Dear design office,

Our university team plays robot soccer in the KidSize class and needs a two-legged humanoid player, five a year. It must walk on indoor carpet, kick a tennis ball (58 g) and get up by itself after falling on its face or back, which happens many times in a game.

The class limits the standing height to 600 mm. We want 4.0 kg ready to play. Hip roll, hip pitch, knee and ankle pitch must each hold 6.3 N m, and the elbow 3.6 N m, for short efforts. For a kick, the foot should reach 2 m/s. One charge must last 0.4 hours at 55 W average; our chargers and bench supplies are for 18.5 V lithium packs.

The robot carries our handheld computer: 150 x 95 x 34 mm, 486 g, with its own battery and a screen that we must be able to read on the robot. It needs to see the ball at its feet and at least 150 degrees across in front, all at once. Between games we want to turn its view by hand at least 25 degrees to either side, and know the bearing exactly.

One switch must cut every drive while the computer keeps running. Battery and computer must come out without tools at half-time.

Our own machine shop will build the robots and students will assemble them with hand tools. We can't have moulds made for so few, and we aren't equipped to work carbon fibre.

Kind regards,
The team leader

---

**What the falls and the single leg ask for**

The worst moments are standing on one leg, the kick, and getting up. The computer, pack and drives will take more than half of the 4.0 kg, so I size the joints for 4.6 kg, or 45 N, in case the frame comes out heavy.

On one leg the hip roll axis carries the body's weight at half the leg spacing. The ankle pitch joint never needs more than it takes to tip the robot over its toes. With the sole reaching 86 mm ahead of the ankle that is 45 x 0.086 = 3.9 N m. The 6.3 N m in the brief leaves room for acceleration.

**Twenty axes, two sizes of drive**

Each leg gets six axes, each arm three and the trunk two. Without trunk axes I would save 182 g of servos, but a bowing trunk puts about 1.8 kg of upper body over the feet when the robot gets up, so I keep them.

Separate motors, gearboxes and sensors would mean housings and wiring for twenty joints. Bus servos bring all of that in one case with a bearing on the output. The RX-64 holds 6.3 N m and weighs 116 g; the DX-117 holds 3.6 N m and weighs 66 g. Large ones everywhere would add 9 x 50 = 450 g. So eleven large ones go to hip roll and pitch, knee, both ankle axes and trunk pitch, and nine small ones to hip yaw, trunk yaw and the arms.

A servo can keep up about a quarter of its peak, 1.6 N m for the large one. The knee can therefore carry the whole robot for long only while it stays within 1.58 / 45 = 35 mm of the load line. Hip roll on one leg needs 45 x 0.0465 = 2.09 N m, which is fine for a step but too much for a long pose.

For the kick, hip and knee swing together. At 370 deg/s (6.46 rad/s) the middle of the toe plate, 266 mm below the hip and 144 mm below the knee, moves at 6.46 x 0.41 = 2.6 m/s without load. The hip alone would give 1.7.

**Fitting the hips together**

The three hip axes meet in one point, which keeps the leg's geometry simple to compute. The two roll servos lie end to end across the pelvis. Each reaches 46 mm from its axis, so axes 46.5 mm from the middle leave 1 mm between them. Yaw could sit above the hip, but there it would raise the body; inside the top of the thigh it uses room that is empty anyway.

The leg's bending passes through that yaw joint. Roll and pitch at full torque together make 8.9 N m, too much to leave to a small servo's shaft. A crossed roller bearing, 20 x 31 x 5 and rated 16 N m, surrounds a hub on the horn instead.

The height adds up to 32 (ankle) + 124 (shank) + 122 (thigh) + 214 (hips to head plate) + 94 (head), about 587 mm with the crown's slight slope.

**A skeleton from tube**

Bent sheet brackets would be quick, but an open channel twists easily, and each bend adds error between a horn and its bearing. Square 6061-T6 tube comes closed and straight, and a mill can open all four sides. The thigh is 60 mm tube and the shank 50 mm, both with 2 mm walls cut to a lattice with 3 mm bars. The shank fits inside the thigh at the knee.

All the large joints are forks: one cheek on the horn, the other on a small ball bearing opposite. Only the horn cheek is driven, so the hip fork's web works in twist. At 6.3 N m a web 28 x 5 mm sees 6300 / (0.296 x 28 x 25) = 30 MPa of shear away from its holes. At 2 mm it would be about 177 MPa, past the roughly 140 MPa at which this alloy yields in shear. Hence the 5 mm web, milled from thick-walled tube. The four M2.5 horn screws drive by friction: at 1 kN each and a coefficient of 0.2, 4 x 1000 x 0.2 x 0.011 = 8.8 N m.

Flat pieces of the foot, forearm and head are routed from 2.5 to 4 mm phenolic laminate, since the shop can't work carbon. Idler discs, caps and hubs are turned. The face has double curvature and no mould, so it is printed in resin. The curved guards are 1 mm ABS sheet. Chest cover, belly strip and apron are leather, because they must fold when the trunk bows or a thigh rises.

**Seeing without a driven neck**

One camera on a pan-and-tilt neck would put two more servos where a fall hits hardest, and would look one way at a time. Three fixed cameras see the feet and the field ahead at once. The middle one is the nose, a fisheye looking 45 degrees down; the others look 40 degrees to each side through 95 degree lenses. The head swivels on an M5 bolt, and an M3 screw locks it at -30, 0 or 30 degrees. A pin in a curved slot ends the swivel and leaves 0.1 mm of play fore and aft at the neck's axis; the lock screw has 0.05 mm at 24 mm radius. Together that is 0.15 / 24, or about 0.4 degree to each side.

**Computer, pack and stop switch**

The computer stands in an open cradle behind the chest, screen to the back, on four studs and under two straps. The padded battery case behind the pelvis stands out about 50 mm further than the computer, and the back of the head about as far as the computer. With the trunk upright the computer lies inside the line between the two, so a fall backward lands on case and head. From a deep bow the computer would land too, so the controller must straighten the trunk as the robot tips back; that is to be tested. A crushed lithium pack can burn, so the case must first pass drop tests with a dummy pack.

Five cells of 1900 mAh give 18.5 x 1.9 = 35 Wh. Full, they reach 21 V, which the small servos don't bear, so a converter feeds those at 16 V. With every servo stalled the pack gives about 39 A; it is rated 57 A and has a 40 A fuse. A rocker in the case's side switches two transistors that cut both servo supplies.

Six fused ports feed a loom to each leg and arm and a short lead pair to each hip. Each loom is held by a clip, tie or plug on both sides of a joint, with slack for the whole travel. The pack's own unfused leads never leave the case.

**Putting it together**

Servos are addressed and centred first. The legs are built from the foot up, hung on the hip blocks and screwed into the pelvis. The battery case goes on the spine, then the chest with its waist, then arms, head, computer, pack and covers. The face is held by peelable tape, so the cameras can be reached once the nose lens is unscrewed. The servos' hole positions must be checked on delivered ones before any tube is milled.

**Check against the brief**

- Height 600 mm: met, about 587.
- Mass 4.0 kg: missed. My estimate is 4.6 kg. Servos, computer and pack alone are 2.6 kg. Do you accept that, or what may go?
- 6.3 N m in the legs: the servos hold it as a peak. The hip yoke is the most heavily stressed bracket, at an estimated 178 MPa against a yield of 240, so the load path is to be tested.
- 3.6 N m at the elbow: the servo holds it as a peak. The forearm's rails see 3.6 / 0.015 = 240 N on 20 mm², 12 MPa before local bending; to be tested.
- Foot at 2 m/s: 2.6 without load; to be tested with a ball. The toe plate ends 21 mm above the floor, below the ball's centre.
- 0.4 hours at 55 W: met with a new pack. That takes 22 Wh, and with a fifth left in the cells the pack gives 35.15 x 0.8 = 28.1 Wh. A fifth lost to age leaves 22.5 Wh, only 2% over and on a guess, so an aged pack must be run down at 55 W to show when to replace it. Its 18.5 V suits your chargers and bench supplies. A 1250 mAh pack would be about 90 g lighter, but lasts 23.1 / 55 = 0.42 h only if it is run flat, with no reserve for ageing.
- View: the lenses nominally span 175 degrees, and the nose, which sees 45 + 70 = 115 degrees down from the horizon, covers the feet. What the face's holes clip is to be tested.
- View turned by hand: met, 30 degrees to either side. The bearing is known to about 0.4 degree, not exactly: is that enough, or must the pivot and the lock both be fitted without play? The lock screw needs a hex key.
- Screen readable on the robot: met. It is 99 mm high, and the straps leave 102.5 mm clear.
- Switch: met by the planned circuit, which cuts both servo supplies; the computer has its own battery.
- Tool-free pack and computer: met. Both are held by straps and plugs.
- Walking and getting up: missed after a fall on the face, as the nose lens takes the blow until the head has its bumper; otherwise to be tested. At full stretch, 265 mm, each arm pushes only 3.6 / 0.265 = 14 N, so the robot must fold its arms and legs under itself first.
- Five a year in your own shop: no piece needs a mould. Hours are not costed. Hand tools do for the assembly once your shop has pressed in the clinch nuts, standoffs and studs.

Some weak spots stay open. Shoulder pitch and elbow hang on the servo's horn alone, so a blow on the arm goes into its bearing. Unless that is shown to bear it, both joints need a second bearing before release. The nose lens lands first in a forward fall with the arms down, so a rubber bumper must stand out past it without hiding the ball, carried by the laminate frame inside the head, as the taped-on face would give way. There are no brakes, and the driven joints have no hard stops: limits are in software, and the robot folds when the switch is thrown. That can trap fingers in the legs, so the chest needs a webbing handle to hold it by. Where a limp joint can overrun its loom's slack, a hard stop must be added.

The model that follows doesn't have these yet:

- Chest handle: the head overhangs the chest in front and behind, so where a hand can take the webbing without pulling at the nose lens or the computer has to be worked out. It holds up the robot's release, as do the case's drop tests and your answer on the mass.
- Face bumper: holds up only the head, and must be on before the first test of walking or getting up.
- Bus board: its transistors, fuses, 5 V converter and RS-485 transceiver are planned but not drawn. They must be laid out, and the switch tried under load, before release.

design.py (build123d, millimetres) builds the pieces and their assembly, and ends with product, the parts list, where each made piece names the folder of its shop programs. Its other words: bodies: what moves as one, the first standing still; joins: how the copies of a body hold; joints: a tree, each at 0 in the pose drawn; stops: copies that meet at the end of a range; cables: drawn only; order: each copy with the way it comes from, and how far; show: about six seconds of the product at work; bends: pressed aside as the other moves; yearly: how many are made in a year; spec: the ratings, loads, sizes and flows of such a product; drives: what moves each axis; tools: tool points with their payload; balances: it walks, flies, swims or balances. Part 1 of 4:

FILE: design.py
import functools
import math
from bisect import bisect
from collections import defaultdict
from itertools import accumulate

from build123d import *


# x is the robot's left, y its back. Each piece is drawn in the frame of its link, with the origin on the joint above it.

# ---------------------------------------------------------------- skeleton
HIP_X = 46.5
THIGH, KNEE_Y = 122, 9                  # the knee lies below and behind the hip
SHANK, ANKLE_Y = 124, -17               # the ankle lies below and ahead of the knee
ANKLE_HEIGHT = 32
TRUNK_Y, TRUNK_Z = -2, 84               # the two trunk axes cross here
SHOULDER_X, SHOULDER_Y, SHOULDER_Z = 82, 10, 163
UPPER_ARM, FOREARM = 125, 140
NECK_Y, HEAD_Z = 17.5, 214

POSE = {
    "right hip roll": 2, "right hip pitch": 1, "right hip yaw": 3, "right knee": 18, "right ankle pitch": 21, "right ankle roll": 5,
    "left hip roll": 1, "left hip pitch": 23, "left hip yaw": 6, "left knee": 57, "left ankle pitch": 46, "left ankle roll": 2,
    "right shoulder pitch": -16, "right shoulder roll": 14, "right elbow": 3,
    "left shoulder pitch": -9, "left shoulder roll": 10, "left elbow": 32,
    "trunk pitch": 0, "trunk yaw": 0, "neck": 30,
}
# Each joint has its whole travel; the controller keeps the limbs from meeting each other
TRAVEL = {
    "hip roll": (-15, 45), "hip pitch": (-30, 110), "hip yaw": (-45, 45), "knee": (0, 135), "ankle pitch": (-65, 65), "ankle roll": (-30, 30),
    "shoulder pitch": (-150, 150), "shoulder roll": (0, 120), "elbow": (0, 140), "trunk pitch": (-20, 70), "trunk yaw": (-45, 45), "neck": (-40, 40),
}
SIDES = {"right": -1, "left": 1}

# ---------------------------------------------------------------- tubes, sheets, screws
WALL, HEAVY_WALL = 2, 5
FIT, RAW_FIT = 0.1, 0.2                 # play of a servo in its milled seat, and of a piece in a tube's raw bore; the servo's chamfers lead it in
SEAT = 3                                # from a large servo's flange to the outside of its bracket
SEAT_WALL = SEAT - FIT / 2
CLINCH_HOLE = 4.2
BAR, RAIL, WINDOW_R = 3, 2.5, 1.7       # lattice: width of a bar, edge to the middle of a rail, corner of a window
LAMINATE = 2.5
SHELL = 1
HOOK_AND_LOOP = 2                       # both halves, pressed together
TAPE, TAPE_GLUE = 0.5, 0.15
ROOM = 0.5                              # round horns and servo crowns
CLEAR = {2: 2.2, 2.5: 2.7, 3: 3.2, 5: 5.3}
PITCH = {2: 0.4, 2.5: 0.45, 3: 0.5}     # all these screws go in with medium thread locker
STANDARDS = {"Cap": "ISO4762", "Button": "ISO7380", "Countersunk": "ISO10642"}
HEADS = {"ISO4762": {2: (3.8, 2), 2.5: (4.5, 2.5), 3: (5.5, 3)}, "ISO7380": {2.5: (4.7, 1.4), 3: (5.7, 1.65)}, "ISO10642": {2.5: (5.6, 1.55), 3: (6.72, 1.86)}}
KEYS = {"ISO4762": {2: 1.5, 2.5: 2, 3: 2.5}, "ISO7380": {2.5: 1.5, 3: 2}, "ISO10642": {2.5: 1.5, 3: 2}}
TENON, TENON_PLAY, TENON_R = 10, 0.2, 1.1


def pair(u, v):
    return [(-u, v), (u, v)]


def polar(r, angle, centre=(0, 0)):
    return (centre[0] + r * math.cos(math.radians(angle)), centre[1] + r * math.sin(math.radians(angle)))


def turned(points, angle, centre=(0, 0)):
    return [polar(math.hypot(u, v), math.degrees(math.atan2(v, u)) + angle, centre) for u, v in points]


# ---------------------------------------------------------------- servos
# The output axis is z, the horn looks to +z, and the case reaches along +y. Heights count from the middle of the case.
# Check the hole patterns, sockets and idler mounts on the servos as delivered
class LARGE:                            # Dynamixel RX-64: case 40 x 61 x 41, flange faces 34 apart, rows of holes 34.6 apart at 22 pitch
    name, width, near, far = "Large", 40, 15, 46
    flange, crown, crown_width, crown_end = 17, 20.5, 24, 38
    face, horn_d, horn_circle, m = 23, 28, 22, 2.5
    first, second, end = pair(17.3, 8), pair(17.3, 30), pair(11, 43)
    holes, socket = first + second + end, (19, -7)
    torque, speed, amps, horn_screws = 6.3, 370, 2.2, 4


class SMALL:                            # Dynamixel DX-117
    name, width, near, far = "Small", 30.6, 13, 33
    flange, crown, crown_width, crown_end = 15.5, 17, 18, 30
    face, horn_d, horn_circle, m = 20.5, 22, 16, 2
    first, second = pair(12.5, 14), pair(12.5, 29)
    holes, socket = first + second, (20.5, -5)
    torque, speed, amps, horn_screws = 3.6, 460, 1.8, 8


HORN_GAP, CASE_THREAD = 0.3, 6.5
HORN_BORE, HORN_RECESS = 8, 6.4         # the key for the horn's own screw passes the bore; the recess lies round that screw's head
POLE, PLUG, PLUG_HEAD = 2.5, (4.4, 5), (6, 2.4)      # pitch; width and depth of a plug's nose; width and height of the head that the fingers grip


def horn_holes(servo, centre=(0, 0)):
    return [polar(servo.horn_circle / 2, a, centre) for a in range(45, 405, 360 // servo.horn_screws)]


# ---------------------------------------------------------------- idlers and bearings
DISC_BEARING, CAP_BEARING, YAW_BEARING = (8, 12, 3.5), (5, 10, 3), (20, 31, 5)   # MR128, MF105, slim crossed rollers
CAP_FLANGE = (11.2, 0.6)
BOND = 0.02                             # play for retaining compound: a press would take the clearance out of such thin rings
PUSH, PIN_PRESS = 0.01, 0.02            # an idler's inner ring floats on its journal; the stop pin is pressed
LEAD = 0.3                              # lead-in chamfer
DISC_HUB_D, DISC_RIM, DISC_LENGTH = 17, 4.3, 6
DISC_FLOAT = 0.4                        # the disc lies this much further in while a fork goes over it; its screws then draw it out to the cheek
CAP_D, CAP_HEIGHT, CAP_STEP, CAP_SEAT, CAP_RECESS = 13, 3, 0.2, 1, 6
LONG_GAP, SHORT_GAP = 3, 0.8            # between a cheek and the face that its cap is screwed to
HUB_FLANGE_D, HUB_FLANGE = 22, 2
HUB_BORE, PILOT, PILOT_PLAY = 5, 1.5, 0.05     # a pilot at each end centres the hub on the horn, and the bracket on the hub
YAW_PLATE = SMALL.face - SMALL.flange + YAW_BEARING[2]
YAW_BACK, YAW_FRONT, YAW_HALF = 22, 34, 24.5
YAW_LUGS, YAW_SINK = 21, 4
EAR, EAR_Y = (4, 1.5), (4.5 - YAW_BACK, YAW_FRONT - 4.5)     # width and thickness of the four ears on which the plate lands in the thigh
KNEE_STANDOFF = 4
KNEE_SPACER, SPACER_HOLE = 1, 2.9       # between knee servo and shank, so that the horn lies on the thigh's inner wall

# ---------------------------------------------------------------- foot and ankle
SOLE, SOLE_INNER, SOLE_OUTER, TOE_Y, HEEL_Y = 3, 38, 48, -86, 61
SOLE_TOP = SOLE - ANKLE_HEIGHT
TOE_HEIGHT, TOE_SET, TOE_WALL = 18, 3, 3
TOE_DEPTH, TOE_SCREWS = 15, [(x, 9) for x in (-28, 0, 28)]         # the leg of the angle that lies on the sole
SOLE_SCREWS = pair(11, -42) + pair(11, 48)
NOSE_WEB, NOSE_HALF = 4, 17
NOSE_FRONT = -(LARGE.far + 0.2 + NOSE_WEB)
CROSS_Y = LARGE.near + 2                # front of the ankle cross bracket's web
CROSS_STEP, GUSSET_TOP = 26, 27          # the web is heavy above the step
ANKLE_ROLL_Y = CROSS_Y + WALL + LARGE.flange
FORK_FRONT, FORK_BACK = NOSE_FRONT - SHORT_GAP, ANKLE_ROLL_Y + LARGE.face
FORK_HALF, FORK_BASE = 19, 3

# ---------------------------------------------------------------- shank and thigh
SHANK_TUBE, SHANK_TOP, KNEE_TILT = 50, 2, 25
SHANK_FRONT, SHANK_BACK = ANKLE_Y - SHANK_TUBE / 2, ANKLE_Y + SHANK_TUBE / 2
SHANK_WAIST, SHANK_HEM, SHANK_BACK_WALL, SHANK_TAPER = -31, -63, (-36, -54), -88
SHANK_FRONT_END = -57                   # under the band; the ankle's lead passes between it and the roll servo
SHANK_BAND = (-29, -62)
KNEE_HOLES = [LARGE.first[1], *LARGE.second, *LARGE.end]
KNEE_SCREWS = turned(KNEE_HOLES, 180 - KNEE_TILT)
CHEEK_R = 15
THIGH_TUBE, THIGH_TOP, THIGH_FRONT_END, THIGH_BACK_END = 60, -37, -95, -90
THIGH_FRONT, THIGH_BACK = -YAW_FRONT - WALL, YAW_BACK + WALL
THIGH_BAND = (-57, -90)
HIP_FORK_WEB, HIP_FORK_HALF, HIP_FORK_LEG, HIP_FORK_R = THIGH_TOP + HUB_FLANGE + HEAVY_WALL, 14, 8, 5.5

# ---------------------------------------------------------------- hips and pelvis
HIP_CROSS_Y = LARGE.width / 2 + 3
HIP_ROLL_Y = HIP_CROSS_Y + 2 * WALL + LARGE.face
YOKE_WEB, YOKE_HALF, YOKE_ROOT, YOKE_R = 26, 11, 18, 3.2     # the front cheek is heavy from the root to the web
PELVIS_HALF, PELVIS_TOP = 42.5, 24
PELVIS_BACK = HIP_ROLL_Y + LARGE.flange + SEAT
PELVIS_SCREWS = (LARGE.second + LARGE.end, LARGE.first + LARGE.end)       # front wall, back wall
SPINE_HALF, SPINE_FOOT, SPINE_NOSE = 8, 8, (38, 46)
SPINE_HEAD_Y, SPINE_HEAD_Z = (-5, 24), (47, 57)
SPINE_SCREWS = pair(4, 38) + pair(4, 53)
CHEEK_SCREWS, CHEEK_PINS, SPRING_PIN = [(6, 52), (13, 52)], [(-0.5, 52), (19.5, 52)], (4, 12)     # the pins take the trunk's torque
APRON_Y, APRON_SEAM, STRIP_TOP, COVER_HALF = -35, 47, 67, 60
CARRIER, CARRIER_HALF, CARRIER_SCREWS = 4, 44, pair(4, 42)
CARRIER_Z = (36, 52.5, 57)              # its bar lies above the raised thighs and below the bowing chest
APRON_EDGE = [(0, 58), (24, 56), (35, 47), (46, 18), (70, 14)]     # down from the seam, half width
APRON_HOLES, APRON_HOLE = pair(11, APRON_SEAM - 49), 2.5
BINDING = 5

# ---------------------------------------------------------------- battery case and bus board
CASE_Y, CASE_DEPTH, CASE_HALF, CASE_Z = 79, 35, 60, (-52, 48)
CASE_BACK, CASE_MIDDLE = CASE_Y + CASE_DEPTH, sum(CASE_Z) / 2
CASE_PAD, CASE_COVER, CASE_COVER_HALF = 30, (60, 22, 2), 58       # height of the pad; inside radius, angle and flat of the cover's two bends
POST_FOOT, POST_LUG = -20, (9, 4)       # lower end of the post; length and thickness of its lug on the spine
POST_SCREWS, CASE_SCREWS = pair(4, PELVIS_BACK - 4.5), pair(4, 4.5) + pair(4, 26)
BATTERY, BATTERY_PLAY, BATTERY_LINER = (92, 28, 46), 0.5, 1.5
CHANNEL_FLOOR, CHANNEL_SIDE = BATTERY[1] - 2 * BATTERY_LINER, (BATTERY_LINER, 90, BATTERY[2] - BATTERY_LINER)      # the foam channel round the pack: flat of its floor; radius, angle and flat of a side
BATTERY_AT = (CASE_HALF - LAMINATE - BATTERY[0] / 2, CASE_Y + CASE_DEPTH / 2, CASE_Z[0] + WALL + BATTERY_LINER + BATTERY[2] / 2)
BATTERY_END = BATTERY_AT[0] - BATTERY[0] / 2
PROP, PROP_Z = 3, BATTERY_AT[2] + BATTERY[2] / 2 + BATTERY_PLAY     # the shelf props the walls apart, so that a fall on the back passes the pack by
BATTERY_STRAP, BATTERY_STRAP_Z = (8, 1), CASE_Z[0] + 7.5
SWITCH_AT, SWITCH_HOLE, SWITCH_TABS, SWITCH_PITCH = (87.6, 13), (13, 19.2), (14, 3.5), 4.2     # the tabs' depth and half their spacing; pitch of its wires at the board
BUS_SIZE, BUS_Z, BUS_STANDOFF, BOARD_R, BOARD_THICK = (114, 44), 23.5, 16, 2, 1.6
BUS_HOLES = pair(52, 17.5) + [(-27, -17.5), (38, -17.5)]
BUS_SCREWS = [(u, BUS_Z + v) for u, v in BUS_HOLES]
PORT_V, PORT_U = 8.5, {"arm": 18, "hip": 33, "leg": 48}
BUS_PORTS = {f"{side} {limb}": (s * u, PORT_V) for side, s in SIDES.items() for limb, u in PORT_U.items()}
BUS_SERVOS = {"right arm": (0, 4), "left arm": (1, 3), "right hip": (2, 0), "left hip": (2, 0), "right leg": (3, 1), "left leg": (3, 1)}     # large and small ones at each port
BUS_LOGIC, BUS_SWITCH, BUS_CONVERTER, BUS_INLET = (25.5, 17.8), (34, -10.6), (11.5, -10), (-49, -BUS_SIZE[1] / 2)
VOLTS, SMALL_VOLTS = 18.5, 16
PORT, PORT_NOSE, PORT_GRIP = (12.6, 7.4, 9.9), (9.4, 6, 8.8), (9.9, 6.9, 7.7)     # Micro-Fit 3.0, 2 x 3 poles
XT60, XT60_NOSE, XT60_GRIP, XT60_PITCH, XT60_HOLE = (15.6, 8.2, 16.4), 7.5, 14, 7.2, 2.7
CONVERTER, GAP_PAD = (33, 23, 12.7), (20, 12, 3)      # the pad leads the converter's heat into the front wall

# ---------------------------------------------------------------- waist and chest
WAIST_WEB = LARGE.far + 2.5
CHEST_PLATE_Z = TRUNK_Z + WAIST_WEB + WALL + HUB_FLANGE           # underside of the chest's yaw plate
CHEST_SCREW_Z = CHEST_PLATE_Z + YAW_PLATE / 2
CHEST_HALF, CHEST_Z = 55, (70, 180)
CHEST_FRONT, CHEST_BACK = TRUNK_Y - YAW_BACK - WALL, TRUNK_Y + YAW_FRONT + WALL
SHOULDER_SCREWS = [(SHOULDER_Y - v, SHOULDER_Z + u) for u, v in SMALL.holes]
CONTROLLER, CONTROLLER_AT, CONTROLLER_POST = (52, 56), (4, 101), 6
HEADER, SIGNAL_POLES, SENSOR_POLES = (6.4, 7), 5, 6      # width and height of a board header; the sensor has four outputs, 5 V and ground
CONTROLLER_HOLES = [(i * (CONTROLLER[0] / 2 - 4), k * (CONTROLLER[1] / 2 - 4)) for i in (-1, 1) for k in (-1, 1)]
CONTROLLER_SCREWS = [(CONTROLLER_AT[0] + u, CONTROLLER_AT[1] + v) for u, v in CONTROLLER_HOLES]
CONTROLLER_PORTS = {"bus": ((21, -9), 90, SIGNAL_POLES), "sensor": ((21, 9), 90, SENSOR_POLES), "serial": ((0, 23), 0, SIGNAL_POLES)}
STICK, STICK_Z = (14, 48, 13), 138.5    # serial adapter
USB_HUB, USB_HUB_AT, USB_PORTS = (16, 48, 22), (6, 96), (16, 6, -4, -14)     # the ports look up
USB_SHELL, USB_GRIP, USB_ANGLE = (12, 4.5, 12), (15.5, 8, 24), (16, 9, 8)     # USB A
SENSOR_SCREWS = pair(11, 170)
PAD, PAD_HALF, PAD_Z = 8, 50, (145, 165)
COVER_FLAT, COVER_LOWER, COVER_UPPER = (126, 165), (500, 6.4, 2), (30, 22, 2)
COMPUTER, COMPUTER_Z, COMPUTER_R, SCREEN = (95, 34, 150), 130, 12, (60, 99)
CRADLE, CRADLE_Z, CRADLE_FOOT = (100, 40), (66, 192), 50
CRADLE_LOW = pair(29, 84)
COMPUTER_Y = CHEST_BACK + CRADLE[1] - WALL - COMPUTER[1] / 2
REST_LENGTH, REST_ANGLE = 10, 30        # two studs a side make a vee for the computer's round lower end
RESTS = [polar(COMPUTER_R + CLINCH_HOLE / 2, s * REST_ANGLE - 90, (COMPUTER_Y + s * (COMPUTER[1] / 2 - COMPUTER_R), COMPUTER_Z - COMPUTER[2] / 2 + COMPUTER_R)) for s in (-1, 1)]
STRAP_Z, STRAP = (73, 183.5), (8, 2)
UPLINK_AT = (61.5, 104)                 # the computer's USB port, in its right side

# ---------------------------------------------------------------- arms
ARM_HALF, ARM_END = SMALL.flange + WALL, 8
SHOULDER_WEB = SHOULDER_X - (CHEST_HALF - WALL + SMALL.face - SMALL.flange) - WALL
GUARD_FLAT, GUARD_TOP, GUARD_BOTTOM = 29, (6, -14), (-79, -114)   # ends of the outer face: front, back
GUARD_FLARE, GUARD_RAKE = 5.5, 3         # the guard leans away from the elbow, so that the forearm folds under its front edge
GUARD_FRONT = [(4, 0, 0), (12, -5.2, 0), (44, -26, -29)]          # depth from the outer face, drop of the top and the bottom edge
GUARD_MARGIN, GUARD_BINDING = 1, 8      # the tape on the sloping edges lies between these heights from the edge
GUARD_BARE = 35                         # depth from the outer face at which the tape on the front edge begins
LINER, LINER_TOP, LINER_END = 3, (11, -6), -45
LINER_BENDS = [(9.5, 68, 3.5), (32, 42, 3.5)]                     # inside radius, angle, flat after it
WEDGE_Z, WEDGE_WIDTH = (-50, -80), 20   # foam between arm and guard
BLADE, LADDER, LOOP = 4, (-16, -96), (24, 44)
FOREARM_TAPE = (21, -18, -92)

# ---------------------------------------------------------------- neck and head
NECK_FOOT, NECK_TOP = CHEST_Z[1], HEAD_Z - LAMINATE
NECK_HALF, NECK_DEPTH, NECK_BLOCK = 16, 28, 8
NECK_WALL, NECK_SILL, NECK_R = 3, (7, 8), 3.2       # the post's side walls, and the depth and height of the sills that join them
SILL_SCREWS = pair(9, NECK_FOOT + NECK_SILL[1] / 2)
BRACE, BRACE_Y, BRACE_END = (16, 3), 6, 12          # leads a blow on the face into the chest's side walls
LOCK_R, LOCK_ARM, LOCK_HOLE, LOCK_LENGTH, NECK_INDEX = 24, 8, 3.1, 10, (-30, 0, 30)     # a screw in one of three holes locks the head at a known angle
NECK_WASHER, NECK_SPRING = (5.3, 15, 1), (3, 2.4)    # the rubber washer, free and fitted, gives 160 N and takes the play out of the swivel
NECK_BOLT, NECK_FLATS = 25, 8           # length and spanner size of the swivel's M5 bolt
STOP_PIN, STOP_R = (3, 8), 9            # ends the head's swivel
NECK_SCREWS = pair(8, NECK_TOP - NECK_BLOCK / 2)
# height, half width, front, back, fullness of the front and of the back
HEAD_ROWS = [(0, 47, -52, 42, 3.3, 3.4), (14, 53, -61, 50, 3, 3.6), (38, 56, -70, 55, 2.5, 3.7), (64, 58, -75, 56, 2.2, 3.7), (80, 56, -77, 48, 2.5, 3.2), (94, 52, -76, 35, 2.6, 2.7)]
SNOUT, SNOUT_HALF = [(0, 0), (18, 0), (30, 2), (38, 6), (47, 13), (55, 17), (62, 14), (70, 7), (82, 0), (96, 0)], 27     # height, how far it stands out
HEAD_SEAM, HEAD_EDGE, HEAD_SLOPE, MASK_WALL = -10, 11, 1, 1.8
CHIN_R, CHIN_DROP, CHEEK_SLOPE = 28, 4, 48
HEAD_ROOM = (14, 30, 80)                # half width, back and top of the padding's hollow
NOSE_AT, NOSE_DIP = (0, -87, 44), 45
SIDE_LENS_AT, SIDE_LENS_TURN, SIDE_HOLE = (42, -52, 60), 40, 14
EYE_AT, EYE_TURN, EYE_D, EYE_HEIGHT = (27.5, -73, 71), 16, 17, 4
CAMERA_BOARD, CAMERA_HOLDER, CAMERA_BACK = 36, 10, 6
FISHEYE, WIDE_LENS = 28, 4              # how far each lens stands out of its holder
CAMERA_SCREWS, CAMERA_PLATE = pair(7, 0), 20
RIB_TENONS, CABLE_HOLE = (-24, 16), (-8, 24.5)
HEAD_BASE, CABLE_SLOT = (60, 64, 14), 3     # the cameras' leads, with their moulded plugs, are laid into the hole through a slot from behind
SHELF_Y = (-36, -22)

# ---------------------------------------------------------------- leads
SLEEVED, HEAVY, THIN, FLAT = 4, 3.2, 2.4, 1.7
THIGH_TIE, SHANK_TIE, ARM_TIE = (9, THIGH_TOP - 2), (-22, -19.5), (4, -53.5)   # where the looms are tied to a bar
CLIP, CLIP_EYE = (8, 1), 3.1            # side and thickness of a cable clip's foot, height of its eye


# ================================================================ sketches that many pieces share
def across(x):
    """The plane at x, seen as (y, z); it extrudes toward +x."""
    return Plane.YZ.offset(x)


def facing(y):
    """The plane at y, seen as (x, z); it extrudes toward the front."""
    return Plane.XZ.offset(-y)


def level(z):
    return Plane.XY.offset(z)


def both_walls(inner):
    return across(inner), across(-inner - WALL)


def both_seats(servo):
    """The two cheeks that a servo's flanges lie between; each is SEAT_WALL thick."""
    return across(servo.flange + FIT / 2), across(-servo.flange - SEAT)


def frame(origin, z, y):
    return Location(Plane(origin, Vector(y).cross(Vector(z)), z))


def span(u0, u1, v0, v1, r=0):
    with BuildSketch() as shape:
        with Locations(((u0 + u1) / 2, (v0 + v1) / 2)):
            RectangleRounded(abs(u1 - u0), abs(v1 - v0), r) if r else Rectangle(abs(u1 - u0), abs(v1 - v0))
    return shape.sketch


def discs(centres, d):
    with BuildSketch() as shape:
        with Locations(*centres):
            Circle(d / 2)
    return shape.sketch


def outline(points, r=0):
    with BuildSketch() as shape:
        Polygon(*points, align=None)
        if r:
            fillet(shape.vertices(), r)
    return shape.sketch


def mirrored(half):
    return [*half, *[(-u, v) for u, v in half[::-1] if u]]


def cheek(points, r, centre=(0, 0)):
    """An outline that runs anticlockwise through the points and closes round a boss."""
    def touch(point, way):
        u, v = point[0] - centre[0], point[1] - centre[1]
        return math.degrees(math.atan2(v, u) + way * math.acos(r / math.hypot(u, v)))
    start = touch(points[-1], 1)
    sweep = (touch(points[0], -1) - start) % 360
    arc = [polar(r, start + f * sweep, centre) for f in (0, 0.5, 1)]
    with BuildSketch() as shape:
        with BuildLine():
            Polyline(arc[2], *points, arc[0])
            ThreePointArc(*arc)
        make_face()
    return shape.sketch


def lattice(cells, pads=(), pad_r=0):
    """One window for each triangle of bars; the pads round screws and bosses stay."""
    windows = []
    for cell in cells:
        a, b, c = (Vector(p) for p in cell)
        sides = [(b - c).length, (c - a).length, (a - b).length]
        middle = (a * sides[0] + b * sides[1] + c * sides[2]) / sum(sides)
        shrink = 1 - (BAR / 2 + WINDOW_R) * sum(sides) / (b - a).cross(c - a).length
        with BuildSketch() as core:
            Polygon(*[middle + (p - middle) * shrink for p in (a, b, c)], align=None)
            for pad in pads:
                with Locations(pad[:2]):
                    Circle((pad[2] if len(pad) > 2 else pad_r) + WINDOW_R, mode=Mode.SUBTRACT)
        windows += [Face(face.outer_wire().offset_2d(WINDOW_R)) for face in core.faces() if face.area > 2]
    return Sketch(windows)


def crossed(u0, u1, v0, v1):
    corners = [(u0, v0), (u1, v0), (u1, v1), (u0, v1)]
    return [(corners[k - 1], corners[k], ((u0 + u1) / 2, (v0 + v1) / 2)) for k in range(4)]


def zigzag(nodes):
    return list(zip(nodes, nodes[1:], nodes[2:]))


def horn_pattern(servo, centre=(0, 0)):
    with BuildSketch() as shape:
        add(discs(horn_holes(servo, centre), CLEAR[servo.m]))
        add(discs([centre], HORN_BORE))
    return shape.sketch


def crown_window(servo, angle=0, centre=(0, 0), horn=True):
    """Room for the raised middle of a servo's case and for its horn; at angle 0 the case reaches up."""
    half = servo.crown_width / 2 + ROOM
    with BuildSketch() as shape:
        with Locations(Location((*centre, 0), angle)):
            add(span(-half, half, -8, servo.crown_end + ROOM, WINDOW_R))
            if horn:
                Circle(servo.horn_d / 2 + ROOM)
    return shape.sketch


def mortise(centre, angle=0):
    with BuildSketch() as shape:
        with Locations(centre):
            SlotCenterToCenter(TENON + TENON_R, LAMINATE + TENON_PLAY, rotation=angle)
    return shape.sketch


def tenon(root, angle, length=LAMINATE - 0.3):
    """A tenon that points along the angle, with the cutter's radius at its root."""
    half = TENON / 2 - TENON_R / 2
    with BuildSketch() as shape:
        add(span(-1, TENON_R, -half - TENON_R, half + TENON_R))
        add(discs([(TENON_R, s * (half + TENON_R)) for s in (-1, 1)], 2 * TENON_R), mode=Mode.SUBTRACT)
        add(span(0, length, -half, half))
    return Location((*root, 0), angle) * shape.sketch


def tapped(plane, centres, m, depth):
    """Blind threads that go in against the plane's normal, with the pilot drilled three pitches deeper."""
    with BuildPart() as holes:
        with Locations(*[plane.location * Pos(*c) for c in centres]):
            Cylinder(m / 2, depth, align=(Align.CENTER, Align.CENTER, Align.MAX))
            Cylinder((m - PITCH[m]) / 2, depth + 3 * PITCH[m], align=(Align.CENTER, Align.CENTER, Align.MAX))
    return holes.part


def countersunk(plane, centres, m, depth):
    head, height = HEADS["ISO10642"][m]
    with BuildPart() as holes:
        with Locations(*[plane.location * Pos(*c) for c in centres]):
            Cylinder(CLEAR[m] / 2, depth, align=(Align.CENTER, Align.CENTER, Align.MAX))
            Cone(m / 2, head / 2, height, align=(Align.CENTER, Align.CENTER, Align.MAX))
    return holes.part


def bent(base, before, after, thickness):
    """The section of a sheet that lies on z = 0 about x = 0 and folds up at both ends: (inside radius, angle, flat) for each bend."""
    with BuildSketch(Plane.XZ) as shape:
        Rectangle(base, thickness, align=(Align.CENTER, Align.MIN))
        for way, bends in ((-1, before), (1, after)):
            inside, heading = (base / 2, thickness), 0
            for r, angle, flat in bends:
                centre = polar(r, heading + 90, inside)
                arcs = [[polar(q, heading - 90 + f * angle, centre) for f in (0, 0.5, 1)] for q in (r, r + thickness)]
                heading += angle
                ends = [polar(flat, heading, arc[2]) for arc in arcs]
                inside = ends[0]
                a, b, ends = ([(way * u, v) for u, v in points] for points in (*arcs, ends))
                with BuildLine():
                    ThreePointArc(*a)
                    Polyline(a[2], *ends, b[2])
                    ThreePointArc(*b)
                    Line(b[0], a[0])
                make_face()
    return shape.sketch


def revolved(profile):
    with BuildPart() as part:
        with BuildSketch(Plane.XZ):
            Polygon(*profile, align=None)
        revolve(axis=Axis.Z)
    return part.part


# ================================================================ foot and ankle
TOE_PLATE_Y, SOLE_MIDDLE = TOE_Y + TOE_SET, (SOLE_OUTER - SOLE_INNER) / 2
TOE_BACK = TOE_PLATE_Y + TOE_DEPTH


def make_left_sole():
    toe = [(x - SOLE_MIDDLE, TOE_PLATE_Y + y) for x, y in TOE_SCREWS]      # seen from below
    with BuildPart() as sole:
        with BuildSketch(level(-ANKLE_HEIGHT)) as plan:
            add(span(-SOLE_INNER, SOLE_OUTER, TOE_Y, HEEL_Y))
            fillet(plan.vertices().group_by(Axis.Y)[-1], 10)
            fillet(plan.vertices().group_by(Axis.Y)[0], 1.5)
            for y0, y1 in ((TOE_BACK, -12), (-5, HEEL_Y - 12)):
                add(span(FORK_HALF + 1, SOLE_OUTER - 8, y0, y1, 4), mode=Mode.SUBTRACT)
                add(span(7 - SOLE_INNER, -FORK_HALF - 1, y0, y1, 4), mode=Mode.SUBTRACT)
            add(span(-13, 13, TOE_BACK, FORK_FRONT - 7, 4), mode=Mode.SUBTRACT)
        extrude(amount=SOLE)
        add(countersunk(Plane((0, 0, -ANKLE_HEIGHT), (-1, 0, 0), (0, 0, -1)), SOLE_SCREWS + toe, 3, SOLE), mode=Mode.SUBTRACT)
    return sole.part


def make_right_sole():
    return mirror(make_left_sole(), Plane.YZ)


def make_toe_plate():
    """An angle; the origin lies under the middle of its kicking face."""
    half = (SOLE_OUTER + SOLE_INNER) / 2
    with BuildPart() as plate:
        with BuildSketch(facing(TOE_WALL)) as face:
            add(span(-half, half, 0, TOE_HEIGHT))
            fillet(face.vertices().group_by(Axis.Y)[-1], 2)
        extrude(amount=TOE_WALL)
        with BuildSketch():
            add(span(-half, half, 0, TOE_DEPTH))
            add(discs(TOE_SCREWS, 3), mode=Mode.SUBTRACT)
        extrude(amount=TOE_WALL)
    return plate.part


def make_foot_fork():
    floor = SOLE_TOP + FORK_BASE
    feet = [(-FORK_HALF, floor), (-FORK_HALF, SOLE_TOP), (FORK_HALF, SOLE_TOP), (FORK_HALF, floor)]
    with BuildPart() as fork:
        with BuildSketch(level(SOLE_TOP)):
            add(span(-FORK_HALF, FORK_HALF, FORK_FRONT, FORK_BACK))
            add(span(-14, 14, -35, 41, 4), mode=Mode.SUBTRACT)
            add(discs(SOLE_SCREWS, 3), mode=Mode.SUBTRACT)
        extrude(amount=FORK_BASE)
        with BuildSketch(facing(FORK_FRONT)):
            add(cheek(feet, 9))
            add(outline(mirrored([(12, floor), (5, -10)]), 3), mode=Mode.SUBTRACT)
            Circle((CAP_BEARING[1] + BOND) / 2, mode=Mode.SUBTRACT)
        extrude(amount=WALL)
        with BuildSketch(facing(FORK_BACK + WALL)):
            add(cheek(feet, LARGE.horn_d / 2))
            add(span(-12, 12, floor, -16, 3), mode=Mode.SUBTRACT)
            add(horn_pattern(LARGE), mode=Mode.SUBTRACT)
        extrude(amount=WALL)
    return fork.part


def make_ankle_nose():
    half, back = LARGE.flange + SEAT, -LARGE.crown_end - 1
    with BuildPart() as nose:
        with BuildSketch(level(-NOSE_HALF)):
            add(span(-half, half, NOSE_FRONT, back))
            add(span(SEAT_WALL - half, half - SEAT_WALL, NOSE_FRONT + NOSE_WEB, back), mode=Mode.SUBTRACT)
        extrude(amount=2 * NOSE_HALF)
        with BuildSketch(facing(NOSE_FRONT)):
            add(lattice(crossed(1 - half, half - 1, 1 - NOSE_HALF, NOSE_HALF - 1), [(0, 0, 6.5)]))
        extrude(amount=-WALL, mode=Mode.SUBTRACT)
        with BuildSketch(facing(NOSE_FRONT)):
            Circle(3 / 2)
        extrude(amount=-NOSE_WEB, mode=Mode.SUBTRACT)
        with BuildSketch(Plane.YZ):
            add(discs([(-v, u) for u, v in LARGE.end], CLEAR[2.5]))
        extrude(amount=half, both=True, mode=Mode.SUBTRACT)
    return nose.part


def cross_recess():
    """Where the ankle cross's web is thin, for the end of the pitch servo."""
    half = LARGE.flange + FIT / 2
    return span(-half, half, -2 * LARGE.width, CROSS_STEP, 5.5)


def make_ankle_cross():
    """Its gussets end under the roll servo's screws, so that a straight driver reaches them."""
    half, reach = LARGE.flange + SEAT, -LARGE.first[0][1] - 4
    with BuildPart() as cross:
        with BuildSketch(facing(CROSS_Y + WALL)) as web:
            add(span(-half, half, -half, LARGE.far + 1))
            fillet(web.vertices().group_by(Axis.Y)[-1], 4)
            add(crown_window(LARGE, horn=False), mode=Mode.SUBTRACT)
            add(discs(LARGE.second + LARGE.end, CLEAR[2.5]), mode=Mode.SUBTRACT)
        extrude(amount=HEAVY_WALL)
        with BuildSketch(facing(CROSS_Y)):
            add(cross_recess())
        extrude(amount=HEAVY_WALL, mode=Mode.SUBTRACT)
        with BuildSketch(*both_seats(LARGE)):
            Polygon((reach, -half), (CROSS_Y, -half), (CROSS_Y, GUSSET_TOP), (CROSS_Y / 2, GUSSET_TOP), (reach, half), align=None)
            add(discs([(-v, u) for u, v in LARGE.first], CLEAR[2.5]), mode=Mode.SUBTRACT)
        extrude(amount=SEAT_WALL)
        with BuildSketch(Plane.YZ):                  # the horn and the idler slide in from the front
            with Locations((reach, 0)):
                SlotCenterToCenter(-2 * reach, LARGE.horn_d + ROOM)
        extrude(amount=half, both=True, mode=Mode.SUBTRACT)
    return cross.part


# ================================================================ shank and thigh
@functools.cache
def make_left_shank():
    inner, ankle = SHANK_TUBE / 2 - WALL, (ANKLE_Y, -SHANK)
    front, back, rail = SHANK_FRONT + RAIL, SHANK_BACK - RAIL, inner - 0.5
    nodes = [(front, SHANK_TOP - RAIL), (back, 0), (front, SHANK_WAIST), (back, -46), (front, SHANK_HEM), (back, SHANK_TAPER), (front, SHANK_TAPER)]
    cells = zigzag(nodes) + [((front, SHANK_TAPER), (back, SHANK_TAPER), (ANKLE_Y, -SHANK - 30))]
    ankle_pad = (*ankle, CHEEK_R)
    with BuildPart() as shank:
        # outer wall, with the boss for the knee's idler cap
        with BuildSketch(across(inner)):
            add(cheek([(SHANK_BACK, SHANK_TAPER), (SHANK_BACK, 0), (0, 0), (0, SHANK_TOP), (SHANK_FRONT, SHANK_TOP), (SHANK_FRONT, SHANK_TAPER)], CHEEK_R, ankle))
            Circle(SHANK_BACK)
            add(lattice(cells, [(0, 0, SHANK_BACK), ankle_pad]), mode=Mode.SUBTRACT)
            Circle(CLINCH_HOLE / 2, mode=Mode.SUBTRACT)
            add(horn_pattern(LARGE, ankle), mode=Mode.SUBTRACT)
        extrude(amount=WALL)
        # inner wall, through which the knee servo looks
        with BuildSketch(across(-inner - WALL)):
            add(cheek([(SHANK_BACK, SHANK_TAPER), (SHANK_BACK, -28), (-13, -15), (-13, 5), (SHANK_FRONT + 16, 5), (SHANK_FRONT + WALL, SHANK_TOP), (SHANK_FRONT, SHANK_TOP), (SHANK_FRONT, SHANK_TAPER)], CHEEK_R, ankle))
            add(crown_window(LARGE, 180 - KNEE_TILT), mode=Mode.SUBTRACT)
            add(lattice([((front, SHANK_TOP - RAIL), (-23, SHANK_TOP - RAIL), (front, SHANK_WAIST)), *cells[3:]], [ankle_pad, *KNEE_SCREWS], 4.5), mode=Mode.SUBTRACT)
            add(horn_pattern(LARGE, ankle), mode=Mode.SUBTRACT)
        extrude(amount=WALL)
        with BuildSketch(facing(SHANK_FRONT + WALL)):
            add(span(-inner, inner, SHANK_FRONT_END, SHANK_TOP))
            add(lattice(crossed(-rail, rail, SHANK_WAIST, SHANK_TOP - RAIL) + crossed(-rail, rail, SHANK_FRONT_END + RAIL, SHANK_WAIST)), mode=Mode.SUBTRACT)
        extrude(amount=WALL)
        with BuildSketch(facing(SHANK_BACK)):
            top, bottom = SHANK_BACK_WALL[0] - RAIL, SHANK_BACK_WALL[1] + RAIL
            add(span(-inner, inner, *SHANK_BACK_WALL))
            add(lattice(zigzag([(-rail, bottom), (-rail, top), (0, bottom), (rail, top), (rail, bottom)])), mode=Mode.SUBTRACT)
        extrude(amount=WALL)
        add(countersunk(Plane((-inner - WALL, 0, 0), (0, -1, 0), (-1, 0, 0)), [(-y, z) for y, z in KNEE_SCREWS], 2.5, WALL), mode=Mode.SUBTRACT)
    return shank.part


def make_right_shank():
    return mirror(make_left_shank(), Plane.YZ)


def make_knee_spacer():
    """Lies on the knee servo's flange, round its crown, which locates it. Turned over, it serves the other leg."""
    half, crown, rim = LARGE.width / 2, (LARGE.crown_width + RAW_FIT) / 2, 4
    with BuildPart() as spacer:
        with BuildSketch():
            add(span(-half, half, LARGE.second[0][1] - rim, LARGE.end[0][1] + rim, 1))
            add(span(0, half, LARGE.first[0][1] - rim, LARGE.crown_end, 1))
            add(span(-crown, crown, 0, LARGE.crown_end + RAW_FIT / 2, WINDOW_R), mode=Mode.SUBTRACT)
            Circle(LARGE.horn_d / 2 + ROOM, mode=Mode.SUBTRACT)
            add(discs(KNEE_HOLES, SPACER_HOLE), mode=Mode.SUBTRACT)
        extrude(amount=KNEE_SPACER / 2, both=True)
    return spacer.part


THIGH_SCREW_Z = THIGH_TOP - YAW_PLATE / 2
FAR_LUGS, NEAR_LUGS = (-YAW_LUGS, 0, YAW_LUGS), (-YAW_LUGS, YAW_LUGS)


@functools.cache
def make_left_thigh():
    inner, knee = THIGH_TUBE / 2 - WALL, (KNEE_Y, -THIGH)
    front, back, top, rail = THIGH_FRONT + RAIL, THIGH_BACK - RAIL, THIGH_TOP - RAIL, inner - 0.5
    middle, low = (front + back) / 2, THIGH_FRONT_END + 1
    cells = [((front, top), (middle, top), (front, -66)), ((middle, top), (back, top), (back, -72)), ((middle, top), (back, -72), (front, -66)), ((front, -66), (back, -72), (front, low))]
    edge = [(THIGH_BACK, THIGH_BACK_END), (THIGH_BACK, THIGH_TOP), (THIGH_FRONT, THIGH_TOP), (THIGH_FRONT, THIGH_FRONT_END), (THIGH_FRONT + WALL, THIGH_FRONT_END)]
    notches = [span(-y - EAR[0] / 2 - 2, -y + EAR[0] / 2 + 2, THIGH_TOP - EAR[1], THIGH_TOP + 5, WINDOW_R) for y in EAR_Y]
    with BuildPart() as thigh:
        # outer wall, with the seat of the knee's idler bearing
        with BuildSketch(across(inner)):
            add(cheek(edge, 9, knee))
            add(notches, mode=Mode.SUBTRACT)
            add(lattice(cells + [((front + 3, low + 1), (back, -72), (KNEE_Y + 6, -THIGH - 4))], [(*knee, 9)]), mode=Mode.SUBTRACT)
            add(discs([knee], CAP_BEARING[1] + BOND), mode=Mode.SUBTRACT)
        extrude(amount=WALL)
        # inner wall, which the knee's horn drives
        with BuildSketch(across(-inner - WALL)):
            add(cheek(edge, CHEEK_R, knee))
            add(notches, mode=Mode.SUBTRACT)
            add(lattice(cells + [((front + 2, low + 1), (back, -72), (back, -THIGH - 22))], [(*knee, CHEEK_R)]), mode=Mode.SUBTRACT)
            add(horn_pattern(LARGE, knee), mode=Mode.SUBTRACT)
        extrude(amount=WALL)
        for y, end, lugs in ((THIGH_FRONT + WALL, THIGH_FRONT_END, FAR_LUGS), (THIGH_BACK, THIGH_BACK_END, NEAR_LUGS)):
            with BuildSketch(facing(y)):
                add(span(-inner, inner, end, THIGH_TOP))
                add(lattice(crossed(-rail, rail, end + RAIL, THIGH_TOP - YAW_PLATE + BAR / 2)), mode=Mode.SUBTRACT)
                add(discs([(x, THIGH_SCREW_Z) for x in lugs], CLEAR[2.5]), mode=Mode.SUBTRACT)
            extrude(amount=WALL)
    return thigh.part


def make_right_thigh():
    return mirror(make_left_thigh(), Plane.YZ)


def band_side(tube):
    """The flat of a tape between two corners of a tube."""
    return tube + 2 * TAPE_GLUE - 2 * TAPE


THIGH_BAND_BENDS = [(TAPE, 90, band_side(THIGH_TUBE)), (TAPE, 90, band_side(THIGH_TUBE) / 2 - 0.5)]
SHANK_BAND_BENDS = [(TAPE, 90, band_side(SHANK_TUBE))]    # open at the back, where the ankle's roll servo swings in
KNEE_PROUD = LARGE.crown - LARGE.flange - KNEE_SPACER - WALL     # on the inner side the band lies over the knee servo's crown
SHANK_BAND_FRONT = band_side(SHANK_TUBE + KNEE_PROUD)


def make_thigh_band():
    with BuildPart() as band:
        extrude(bent(band_side(THIGH_TUBE), THIGH_BAND_BENDS, THIGH_BAND_BENDS, TAPE), THIGH_BAND[0] - THIGH_BAND[1], dir=(0, 1, 0))
    return band.part


def make_shank_band():
    with BuildPart() as band:
        extrude(bent(SHANK_BAND_FRONT, SHANK_BAND_BENDS, SHANK_BAND_BENDS, TAPE), SHANK_BAND[0] - SHANK_BAND[1], dir=(0, 1, 0))
    return band.part


# ================================================================ idlers and yaw joints
def disc_profile():
    """z = 0 is the face that the cheek lies on."""
    r, hub, seat, rim, end = LARGE.horn_d / 2, DISC_HUB_D / 2, (DISC_BEARING[1] + BOND) / 2, DISC_RIM, DISC_LENGTH
    lip, shoulder = DISC_BEARING[1] / 2 - 0.6, end - DISC_BEARING[2]
    return [(lip, 0), (r - LEAD, 0), (r, LEAD), (r, rim), (hub, rim), (hub, end), (seat + LEAD, end), (seat, end - LEAD), (seat, shoulder), (lip, shoulder)]


def make_idler_disc():
    with BuildPart() as disc:
        add(revolved(disc_profile()))
        with BuildSketch():
            add(discs(horn_holes(LARGE), LARGE.m))
        extrude(amount=DISC_LENGTH, mode=Mode.SUBTRACT)
    return disc.part


def cap_profile(gap):
    """z = 0 is the end of the journal."""
    journal, r, bore, sink = gap + WALL + CAP_FLANGE[1], (CAP_BEARING[0] - PUSH) / 2, CLEAR[3] / 2, CAP_RECESS / 2
    under, top = journal + CAP_STEP, journal + CAP_STEP + CAP_HEIGHT
    return [(bore, 0), (r - LEAD, 0), (r, LEAD), (r, journal), (r + 0.6, journal), (r + 0.6, under), (CAP_D / 2, under), (CAP_D / 2, top), (sink, top), (sink, under + CAP_SEAT), (bore, under + CAP_SEAT)]


CAP_EDGE = 2


def idler_cap(gap):
    with BuildPart() as cap:
        add(revolved(cap_profile(gap)))
        fillet(cap.edges().group_by(Axis.Z)[-1].sort_by(SortBy.LENGTH)[-1], CAP_EDGE)
    return cap.part


def make_long_idler_cap():
    return idler_cap(LONG_GAP)


def make_short_idler_cap():
    return idler_cap(SHORT_GAP)


def hub_profile():
    """z = 0 lies on the horn."""
    bore, r, width, flange = HUB_BORE / 2, (YAW_BEARING[0] - BOND) / 2, YAW_BEARING[2], HUB_FLANGE_D / 2
    lower, upper, top = (HORN_RECESS - PILOT_PLAY) / 2, (HORN_BORE - PILOT_PLAY) / 2, width + HUB_FLANGE
    return [(bore, -PILOT), (lower - LEAD, -PILOT), (lower, LEAD - PILOT), (lower, 0), (r - LEAD, 0), (r, LEAD), (r, width), (flange, width), (flange, top),
            (upper, top), (upper, top + PILOT - LEAD), (upper - LEAD, top + PILOT), (bore, top + PILOT)]


def make_yaw_hub():
    with BuildPart() as hub:
        add(revolved(hub_profile()))
        with BuildSketch():
            add(discs(horn_holes(SMALL), CLEAR[2]))
        extrude(amount=YAW_BEARING[2] + HUB_FLANGE, mode=Mode.SUBTRACT)
    return hub.part


def make_yaw_plate():
    """z = 0 lies on the servo's flange. It closes each thigh and carries the chest."""
    waist, seat = YAW_BEARING[1] / 2 + 3, YAW_PLATE - YAW_BEARING[2]
    near, far = RAW_FIT / 2 - YAW_BACK, YAW_FRONT - RAW_FIT / 2
    with BuildPart() as plate:
        with BuildSketch():
            add(span(-YAW_HALF, YAW_HALF, near, far, 1))
            for s in (-1, 1):
                add(span(s * waist, s * 40, 11 - YAW_BACK, YAW_FRONT - 11, 4), mode=Mode.SUBTRACT)
            add(span(-waist, waist, -40, -waist, 4), mode=Mode.SUBTRACT)
            Circle(YAW_BEARING[1] / 2 - 1, mode=Mode.SUBTRACT)
            add(discs(SMALL.holes, CLEAR[2]), mode=Mode.SUBTRACT)
        extrude(amount=YAW_PLATE)
        with BuildSketch(Plane.YZ):                  # lead-in at both ends
            with Locations((near, 0), (far, 0)):
                RegularPolygon(LEAD, 4)
        extrude(amount=YAW_HALF, both=True, mode=Mode.SUBTRACT)
        with BuildSketch(level(YAW_PLATE)):
            for y in EAR_Y:
                for s in (-1, 1):
                    add(span(s * YAW_HALF, s * THIGH_TUBE / 2, y - EAR[0] / 2, y + EAR[0] / 2))
        extrude(amount=-EAR[1])
        with BuildSketch(level(seat)):
            Circle((YAW_BEARING[1] + BOND) / 2)
        extrude(amount=YAW_PLATE, mode=Mode.SUBTRACT)
        with BuildSketch(level(YAW_PLATE - YAW_SINK)):
            add(discs(SMALL.holes, 4.2))
        extrude(amount=YAW_SINK, mode=Mode.SUBTRACT)
        with BuildSketch():
            add(crown_window(SMALL, horn=False))
        extrude(amount=SMALL.crown - SMALL.flange + 0.3, mode=Mode.SUBTRACT)
        add(tapped(Plane((0, far, 0), (-1, 0, 0), (0, 1, 0)), [(x, YAW_PLATE / 2) for x in FAR_LUGS], 2.5, 7.2), mode=Mode.SUBTRACT)
        add(tapped(facing(near), [(x, YAW_PLATE / 2) for x in NEAR_LUGS], 2.5, 7.2), mode=Mode.SUBTRACT)
    return plate.part


# ================================================================ hips, pelvis and waist
def hip_fork_bore():
    """The room between the cheeks, seen from the front."""
    return span(-LARGE.face, LARGE.face, HIP_FORK_WEB, HIP_FORK_HALF + HIP_FORK_R, HIP_FORK_R)


def make_hip_fork():
    """The horn drives one cheek only, so the web is heavy: it carries the hip's torque in twist."""
    under, out, window = HIP_FORK_WEB - HEAVY_WALL, LARGE.face + WALL, HIP_FORK_HALF - HIP_FORK_LEG
    with BuildPart() as fork:
        with BuildSketch(Plane.YZ):
            add(cheek(pair(HIP_FORK_HALF, under), HIP_FORK_HALF))
        extrude(amount=out, both=True)
        with BuildSketch(Plane.XZ):
            add(hip_fork_bore())
        extrude(amount=HIP_FORK_HALF, both=True, mode=Mode.SUBTRACT)
        with BuildSketch(Plane.YZ):
            add(span(-window, window, HIP_FORK_WEB + HIP_FORK_R, -15, 3))
            add(horn_pattern(LARGE))
        extrude(amount=out, both=True, mode=Mode.SUBTRACT)
        with BuildSketch(level(under)):
            add(horn_pattern(SMALL))
        extrude(amount=HEAVY_WALL, mode=Mode.SUBTRACT)
    return fork.part


HIP_CROSS_SCREWS = [LARGE.first[1], LARGE.second[1]]


def make_hip_cross():
    half, top, bottom = LARGE.flange + SEAT, LARGE.second[0][1] + 4, -LARGE.horn_d / 2
    with BuildPart() as cross:
        with BuildSketch(facing(HIP_CROSS_Y + WALL)):
            add(span(-half, half, bottom, top))
            add(span(-13, 13, 14, top - 4, 3), mode=Mode.SUBTRACT)
            add(horn_pattern(LARGE), mode=Mode.SUBTRACT)
        extrude(amount=WALL)
        with BuildSketch(*both_seats(LARGE)):
            add(span(LARGE.crown_width / 2 + 1, HIP_CROSS_Y, bottom, top))
            Circle(LARGE.horn_d / 2 + 1.5, mode=Mode.SUBTRACT)
            add(discs(HIP_CROSS_SCREWS, CLEAR[2.5]), mode=Mode.SUBTRACT)
        extrude(amount=SEAT_WALL)
    return cross.part


def yoke_bore():
    """The room between the cheeks, seen from above."""
    end = -LARGE.horn_d / 2 - YOKE_R
    with BuildSketch() as bore:
        add(span(end, YOKE_WEB, HEAVY_WALL - WALL - LARGE.face, LARGE.face, YOKE_R))
        add(span(end, YOKE_ROOT, -LARGE.face, LARGE.face, YOKE_R))
    return bore.sketch


def make_hip_yoke():
    """About the middle of the roll servo, whose outer end it goes round. It hands the idler its share of the leg's bending."""
    out, half = YOKE_WEB + HEAVY_WALL, LARGE.face + WALL
    with BuildPart() as yoke:
        with BuildSketch(Plane.XZ):
            add(cheek([(YOKE_WEB, -YOKE_HALF), (out, -YOKE_HALF), (out, YOKE_HALF), (YOKE_WEB, YOKE_HALF)], LARGE.horn_d / 2))
            add(horn_pattern(LARGE), mode=Mode.SUBTRACT)
        extrude(amount=half, both=True)
        with BuildSketch():
            add(yoke_bore())
        extrude(amount=LARGE.horn_d / 2, both=True, mode=Mode.SUBTRACT)
    return yoke.part

def make_pelvis():
    front = HIP_ROLL_Y - LARGE.flange - FIT / 2
    with BuildPart() as pelvis:
        with BuildSketch(level(PELVIS_TOP - WALL)):
            add(span(-PELVIS_HALF, PELVIS_HALF, front, PELVIS_BACK - SEAT_WALL))
            for s in (-1, 1):
                add(span(s * (SPINE_HALF + 6), s * (PELVIS_HALF - 5), HIP_ROLL_Y - 14, HIP_ROLL_Y + 14, 3), mode=Mode.SUBTRACT)
            add(discs(SPINE_SCREWS, CLEAR[3]), mode=Mode.SUBTRACT)
        extrude(amount=WALL)
        for y, holes in zip((front, PELVIS_BACK), PELVIS_SCREWS):
            with BuildSketch(facing(y)):
                add(span(-PELVIS_HALF, PELVIS_HALF, -LARGE.width / 2, PELVIS_TOP))
                for s in (-1, 1):
                    add(crown_window(LARGE, s * 90, (s * HIP_X, 0)), mode=Mode.SUBTRACT)
                    add(discs([(s * (HIP_X - v), u) for u, v in holes], CLEAR[2.5]), mode=Mode.SUBTRACT)
            extrude(amount=SEAT_WALL)
    return pelvis.part


SPINE_FRONT = APRON_Y + CARRIER


def make_spine():
    """Rises from the pelvis through the gap that the hips leave when they roll."""
    foot = PELVIS_TOP + SPINE_FOOT
    (y0, y1), (z0, z1) = SPINE_HEAD_Y, SPINE_HEAD_Z
    with BuildPart() as spine:
        with BuildSketch(Plane.YZ):
            Polygon((22, PELVIS_TOP), (PELVIS_BACK, PELVIS_TOP), (PELVIS_BACK, foot), (42, foot), (y1, z0), (y1, z1), (y0, z1), (y0, SPINE_NOSE[1]),
                    (SPINE_FRONT, SPINE_NOSE[1]), (SPINE_FRONT, SPINE_NOSE[0]), (22, SPINE_NOSE[0]), align=None)
            fillet([v for v in vertices() if (v.X, v.Y) in ((42, foot), (y1, z0), (y0, SPINE_NOSE[1]), (22, SPINE_NOSE[0]))], 3.5)
        extrude(amount=SPINE_HALF, both=True)
        with BuildSketch(Plane.YZ):
            add(span(y0, y1, z0, z1))
        extrude(amount=LARGE.face, both=True)
        with BuildSketch(Plane.YZ):                  # right through, so that the pins can be driven on
            add(discs(CHEEK_PINS, SPRING_PIN[0]))
        extrude(amount=LARGE.face, both=True, mode=Mode.SUBTRACT)
        for s in (-1, 1):
            add(tapped(Plane((s * LARGE.face, 0, 0), (0, s, 0), (s, 0, 0)), [(s * y, z) for y, z in CHEEK_SCREWS], 3, 7), mode=Mode.SUBTRACT)
        with BuildSketch(level(PELVIS_TOP)):
            add(discs(SPINE_SCREWS + POST_SCREWS, 3))
        extrude(amount=2 * SPINE_FOOT, mode=Mode.SUBTRACT)
        add(tapped(facing(SPINE_FRONT), CARRIER_SCREWS, 2.5, 6.5), mode=Mode.SUBTRACT)
    return spine.part


def make_trunk_cheek():
    (y0, y1), (z0, z1) = SPINE_HEAD_Y, SPINE_HEAD_Z
    with BuildPart() as plate:
        with BuildSketch():
            add(cheek([(y0 - 1, z1), (y0 - 1, z0), (y1, z0), (y1, z1)], LARGE.horn_d / 2, (TRUNK_Y, TRUNK_Z)))
            add(horn_pattern(LARGE, (TRUNK_Y, TRUNK_Z)), mode=Mode.SUBTRACT)
            add(discs(CHEEK_SCREWS, CLEAR[3]), mode=Mode.SUBTRACT)
            add(discs(CHEEK_PINS, SPRING_PIN[0]), mode=Mode.SUBTRACT)
        extrude(amount=WALL)
    return plate.part


def make_waist_bracket():
    half, low = LARGE.width / 2, LARGE.second[0][1] - 4
    with BuildPart() as bracket:
        with BuildSketch(level(WAIST_WEB)):
            add(span(-LARGE.flange - SEAT, LARGE.flange + SEAT, -half, half))
            add(horn_pattern(SMALL), mode=Mode.SUBTRACT)
        extrude(amount=WALL)
        with BuildSketch(*both_seats(LARGE)):
            add(span(-half, half, low, WAIST_WEB))
            add(crown_window(LARGE, horn=False), mode=Mode.SUBTRACT)
            add(discs(LARGE.second, CLEAR[2.5]), mode=Mode.SUBTRACT)
        extrude(amount=SEAT_WALL)
    return bracket.part


def make_apron_carrier():
    foot, bar, top = CARRIER_Z
    with BuildPart() as carrier:
        with BuildSketch():
            add(outline(mirrored([(SPINE_HALF + 2, foot), (SPINE_HALF + 2, bar), (CARRIER_HALF, bar), (CARRIER_HALF, top)]), WINDOW_R))
        extrude(amount=CARRIER)
        add(countersunk(level(CARRIER), CARRIER_SCREWS, 2.5, CARRIER), mode=Mode.SUBTRACT)
    return carrier.part


def make_belly_strip():
    with BuildPart() as strip:
        with BuildSketch():
            add(span(-COVER_HALF, COVER_HALF, APRON_SEAM, STRIP_TOP, 1))
        extrude(amount=SHELL)
    return strip.part


def make_belly_binding():
    with BuildPart() as binding:
        with BuildSketch():
            add(span(-COVER_HALF, COVER_HALF, APRON_SEAM, STRIP_TOP, 1))
            add(span(BINDING - COVER_HALF, COVER_HALF - BINDING, APRON_SEAM + BINDING, STRIP_TOP), mode=Mode.SUBTRACT)
        extrude(amount=TAPE)
    return binding.part


def apron_outline(top):
    return outline(mirrored([*[(half, APRON_SEAM - down) for down, half in APRON_EDGE[::-1]], (APRON_EDGE[0][1], top)]))


def make_apron():
    """Soft sheet, like the strip over its top edge: a thigh that rises past 72 degrees folds the apron aside, and the bowing chest the strip."""
    with BuildPart() as apron:
        with BuildSketch():
            add(apron_outline(CARRIER_Z[2]))
            add(discs(APRON_HOLES, APRON_HOLE), mode=Mode.SUBTRACT)
        extrude(amount=SHELL)
    return apron.part


def make_apron_binding():
    """It ends at the seam, where the belly strip lies on the apron."""
    with BuildPart() as binding:
        with BuildSketch():
            add(apron_outline(STRIP_TOP))
            offset(amount=-BINDING, kind=Kind.INTERSECTION, mode=Mode.SUBTRACT)
            add(span(-COVER_HALF, COVER_HALF, APRON_SEAM, STRIP_TOP), mode=Mode.SUBTRACT)
        extrude(amount=TAPE)
    return binding.part


def make_battery_case():
    """A tube across the back: the pack lies below the shelf, the bus board stands above it."""
    (z0, z1), strip, edge = CASE_Z, SPINE_HALF + 2, CASE_HALF - 4
    deck, ports = PROP_Z + PROP + ROOM, BUS_Z + PORT_V - 6
    slot = span(BATTERY_END - 2.8, BATTERY_END + 0.2, BATTERY_STRAP_Z - 5.5, BATTERY_STRAP_Z + 5.5, 1.4)
    fingers = span(-CASE_HALF - 10, BATTERY_END - 6, z0 + 16, PROP_Z - 1, 5)
    with BuildPart() as case:
        with BuildSketch(Plane.YZ):
            add(span(CASE_Y, CASE_BACK, z0, z1))
            add(span(CASE_Y + WALL, CASE_BACK - WALL, z0 + WALL, z1 - WALL), mode=Mode.SUBTRACT)
        extrude(amount=CASE_HALF, both=True)
        with BuildSketch(facing(CASE_Y + WALL)):
            add([slot, fingers])
            for s in (-1, 1):
                add(span(s * strip, s * edge, ports, z1 - BAR, 3))
                add(span(s * (strip + 12), s * edge, deck, ports - 4, 3))
            add(lattice(crossed(strip, edge, z0 + RAIL + 1, PROP_Z - 1) + crossed(BATTERY_END + RAIL + 1, -strip, z0 + RAIL + 1, PROP_Z - 1)))
        extrude(amount=WALL, mode=Mode.SUBTRACT)
        with BuildSketch(facing(CASE_BACK)):         # closed behind the pack; the driver passes the middle window
            add([slot, fingers, span(-strip, strip, deck, ports + 5, 3)])
            for s in (-1, 1):
                add(span(s * (strip + 4), s * (edge - 10), deck + 12, z1 - 5, 3))
            add(discs(BUS_SCREWS, CLINCH_HOLE))
        extrude(amount=WALL, mode=Mode.SUBTRACT)
        with BuildSketch(facing(CASE_Y + WALL)):
            add(discs(CASE_SCREWS, CLEAR[3]))
        extrude(amount=WALL, mode=Mode.SUBTRACT)
        with BuildSketch(level(z1)):                 # vents
            for s in (-1, 1):
                add(span(s * strip, s * (edge - 4), CASE_Y + 6, CASE_BACK - 6, 3))
        extrude(amount=-WALL, mode=Mode.SUBTRACT)
    return case.part


def make_case_post():
    """Hangs on the spine, and bears on the back of the pelvis between the hip yokes."""
    seat, (length, thick) = PELVIS_TOP + SPINE_FOOT, POST_LUG
    with BuildPart() as post:
        with BuildSketch(Plane.YZ):
            add(span(PELVIS_BACK, CASE_Y, POST_FOOT, seat + thick))
            add(span(PELVIS_BACK - length, PELVIS_BACK, seat, seat + thick))
            for z, _ in LARGE.end:                   # room for the heads of the roll servos' screws
                add(span(PELVIS_BACK, PELVIS_BACK + 2, z - 3.5, z + 3.5), mode=Mode.SUBTRACT)
        extrude(amount=SPINE_HALF, both=True)
        with BuildSketch(level(seat)):
            add(discs(POST_SCREWS, CLEAR[3]))
        extrude(amount=thick, mode=Mode.SUBTRACT)
        with BuildSketch(facing(CASE_Y)):
            add(discs(CASE_SCREWS, 3))
        extrude(amount=CASE_Y - PELVIS_BACK, mode=Mode.SUBTRACT)
    return post.part


def make_case_shelf():
    with BuildPart() as shelf:
        with BuildSketch():
            add(span(BATTERY_END - 3, CASE_HALF - LAMINATE, CASE_Y + WALL + FIT / 2, CASE_BACK - WALL - FIT / 2, 1))
        extrude(amount=PROP)
    return shelf.part
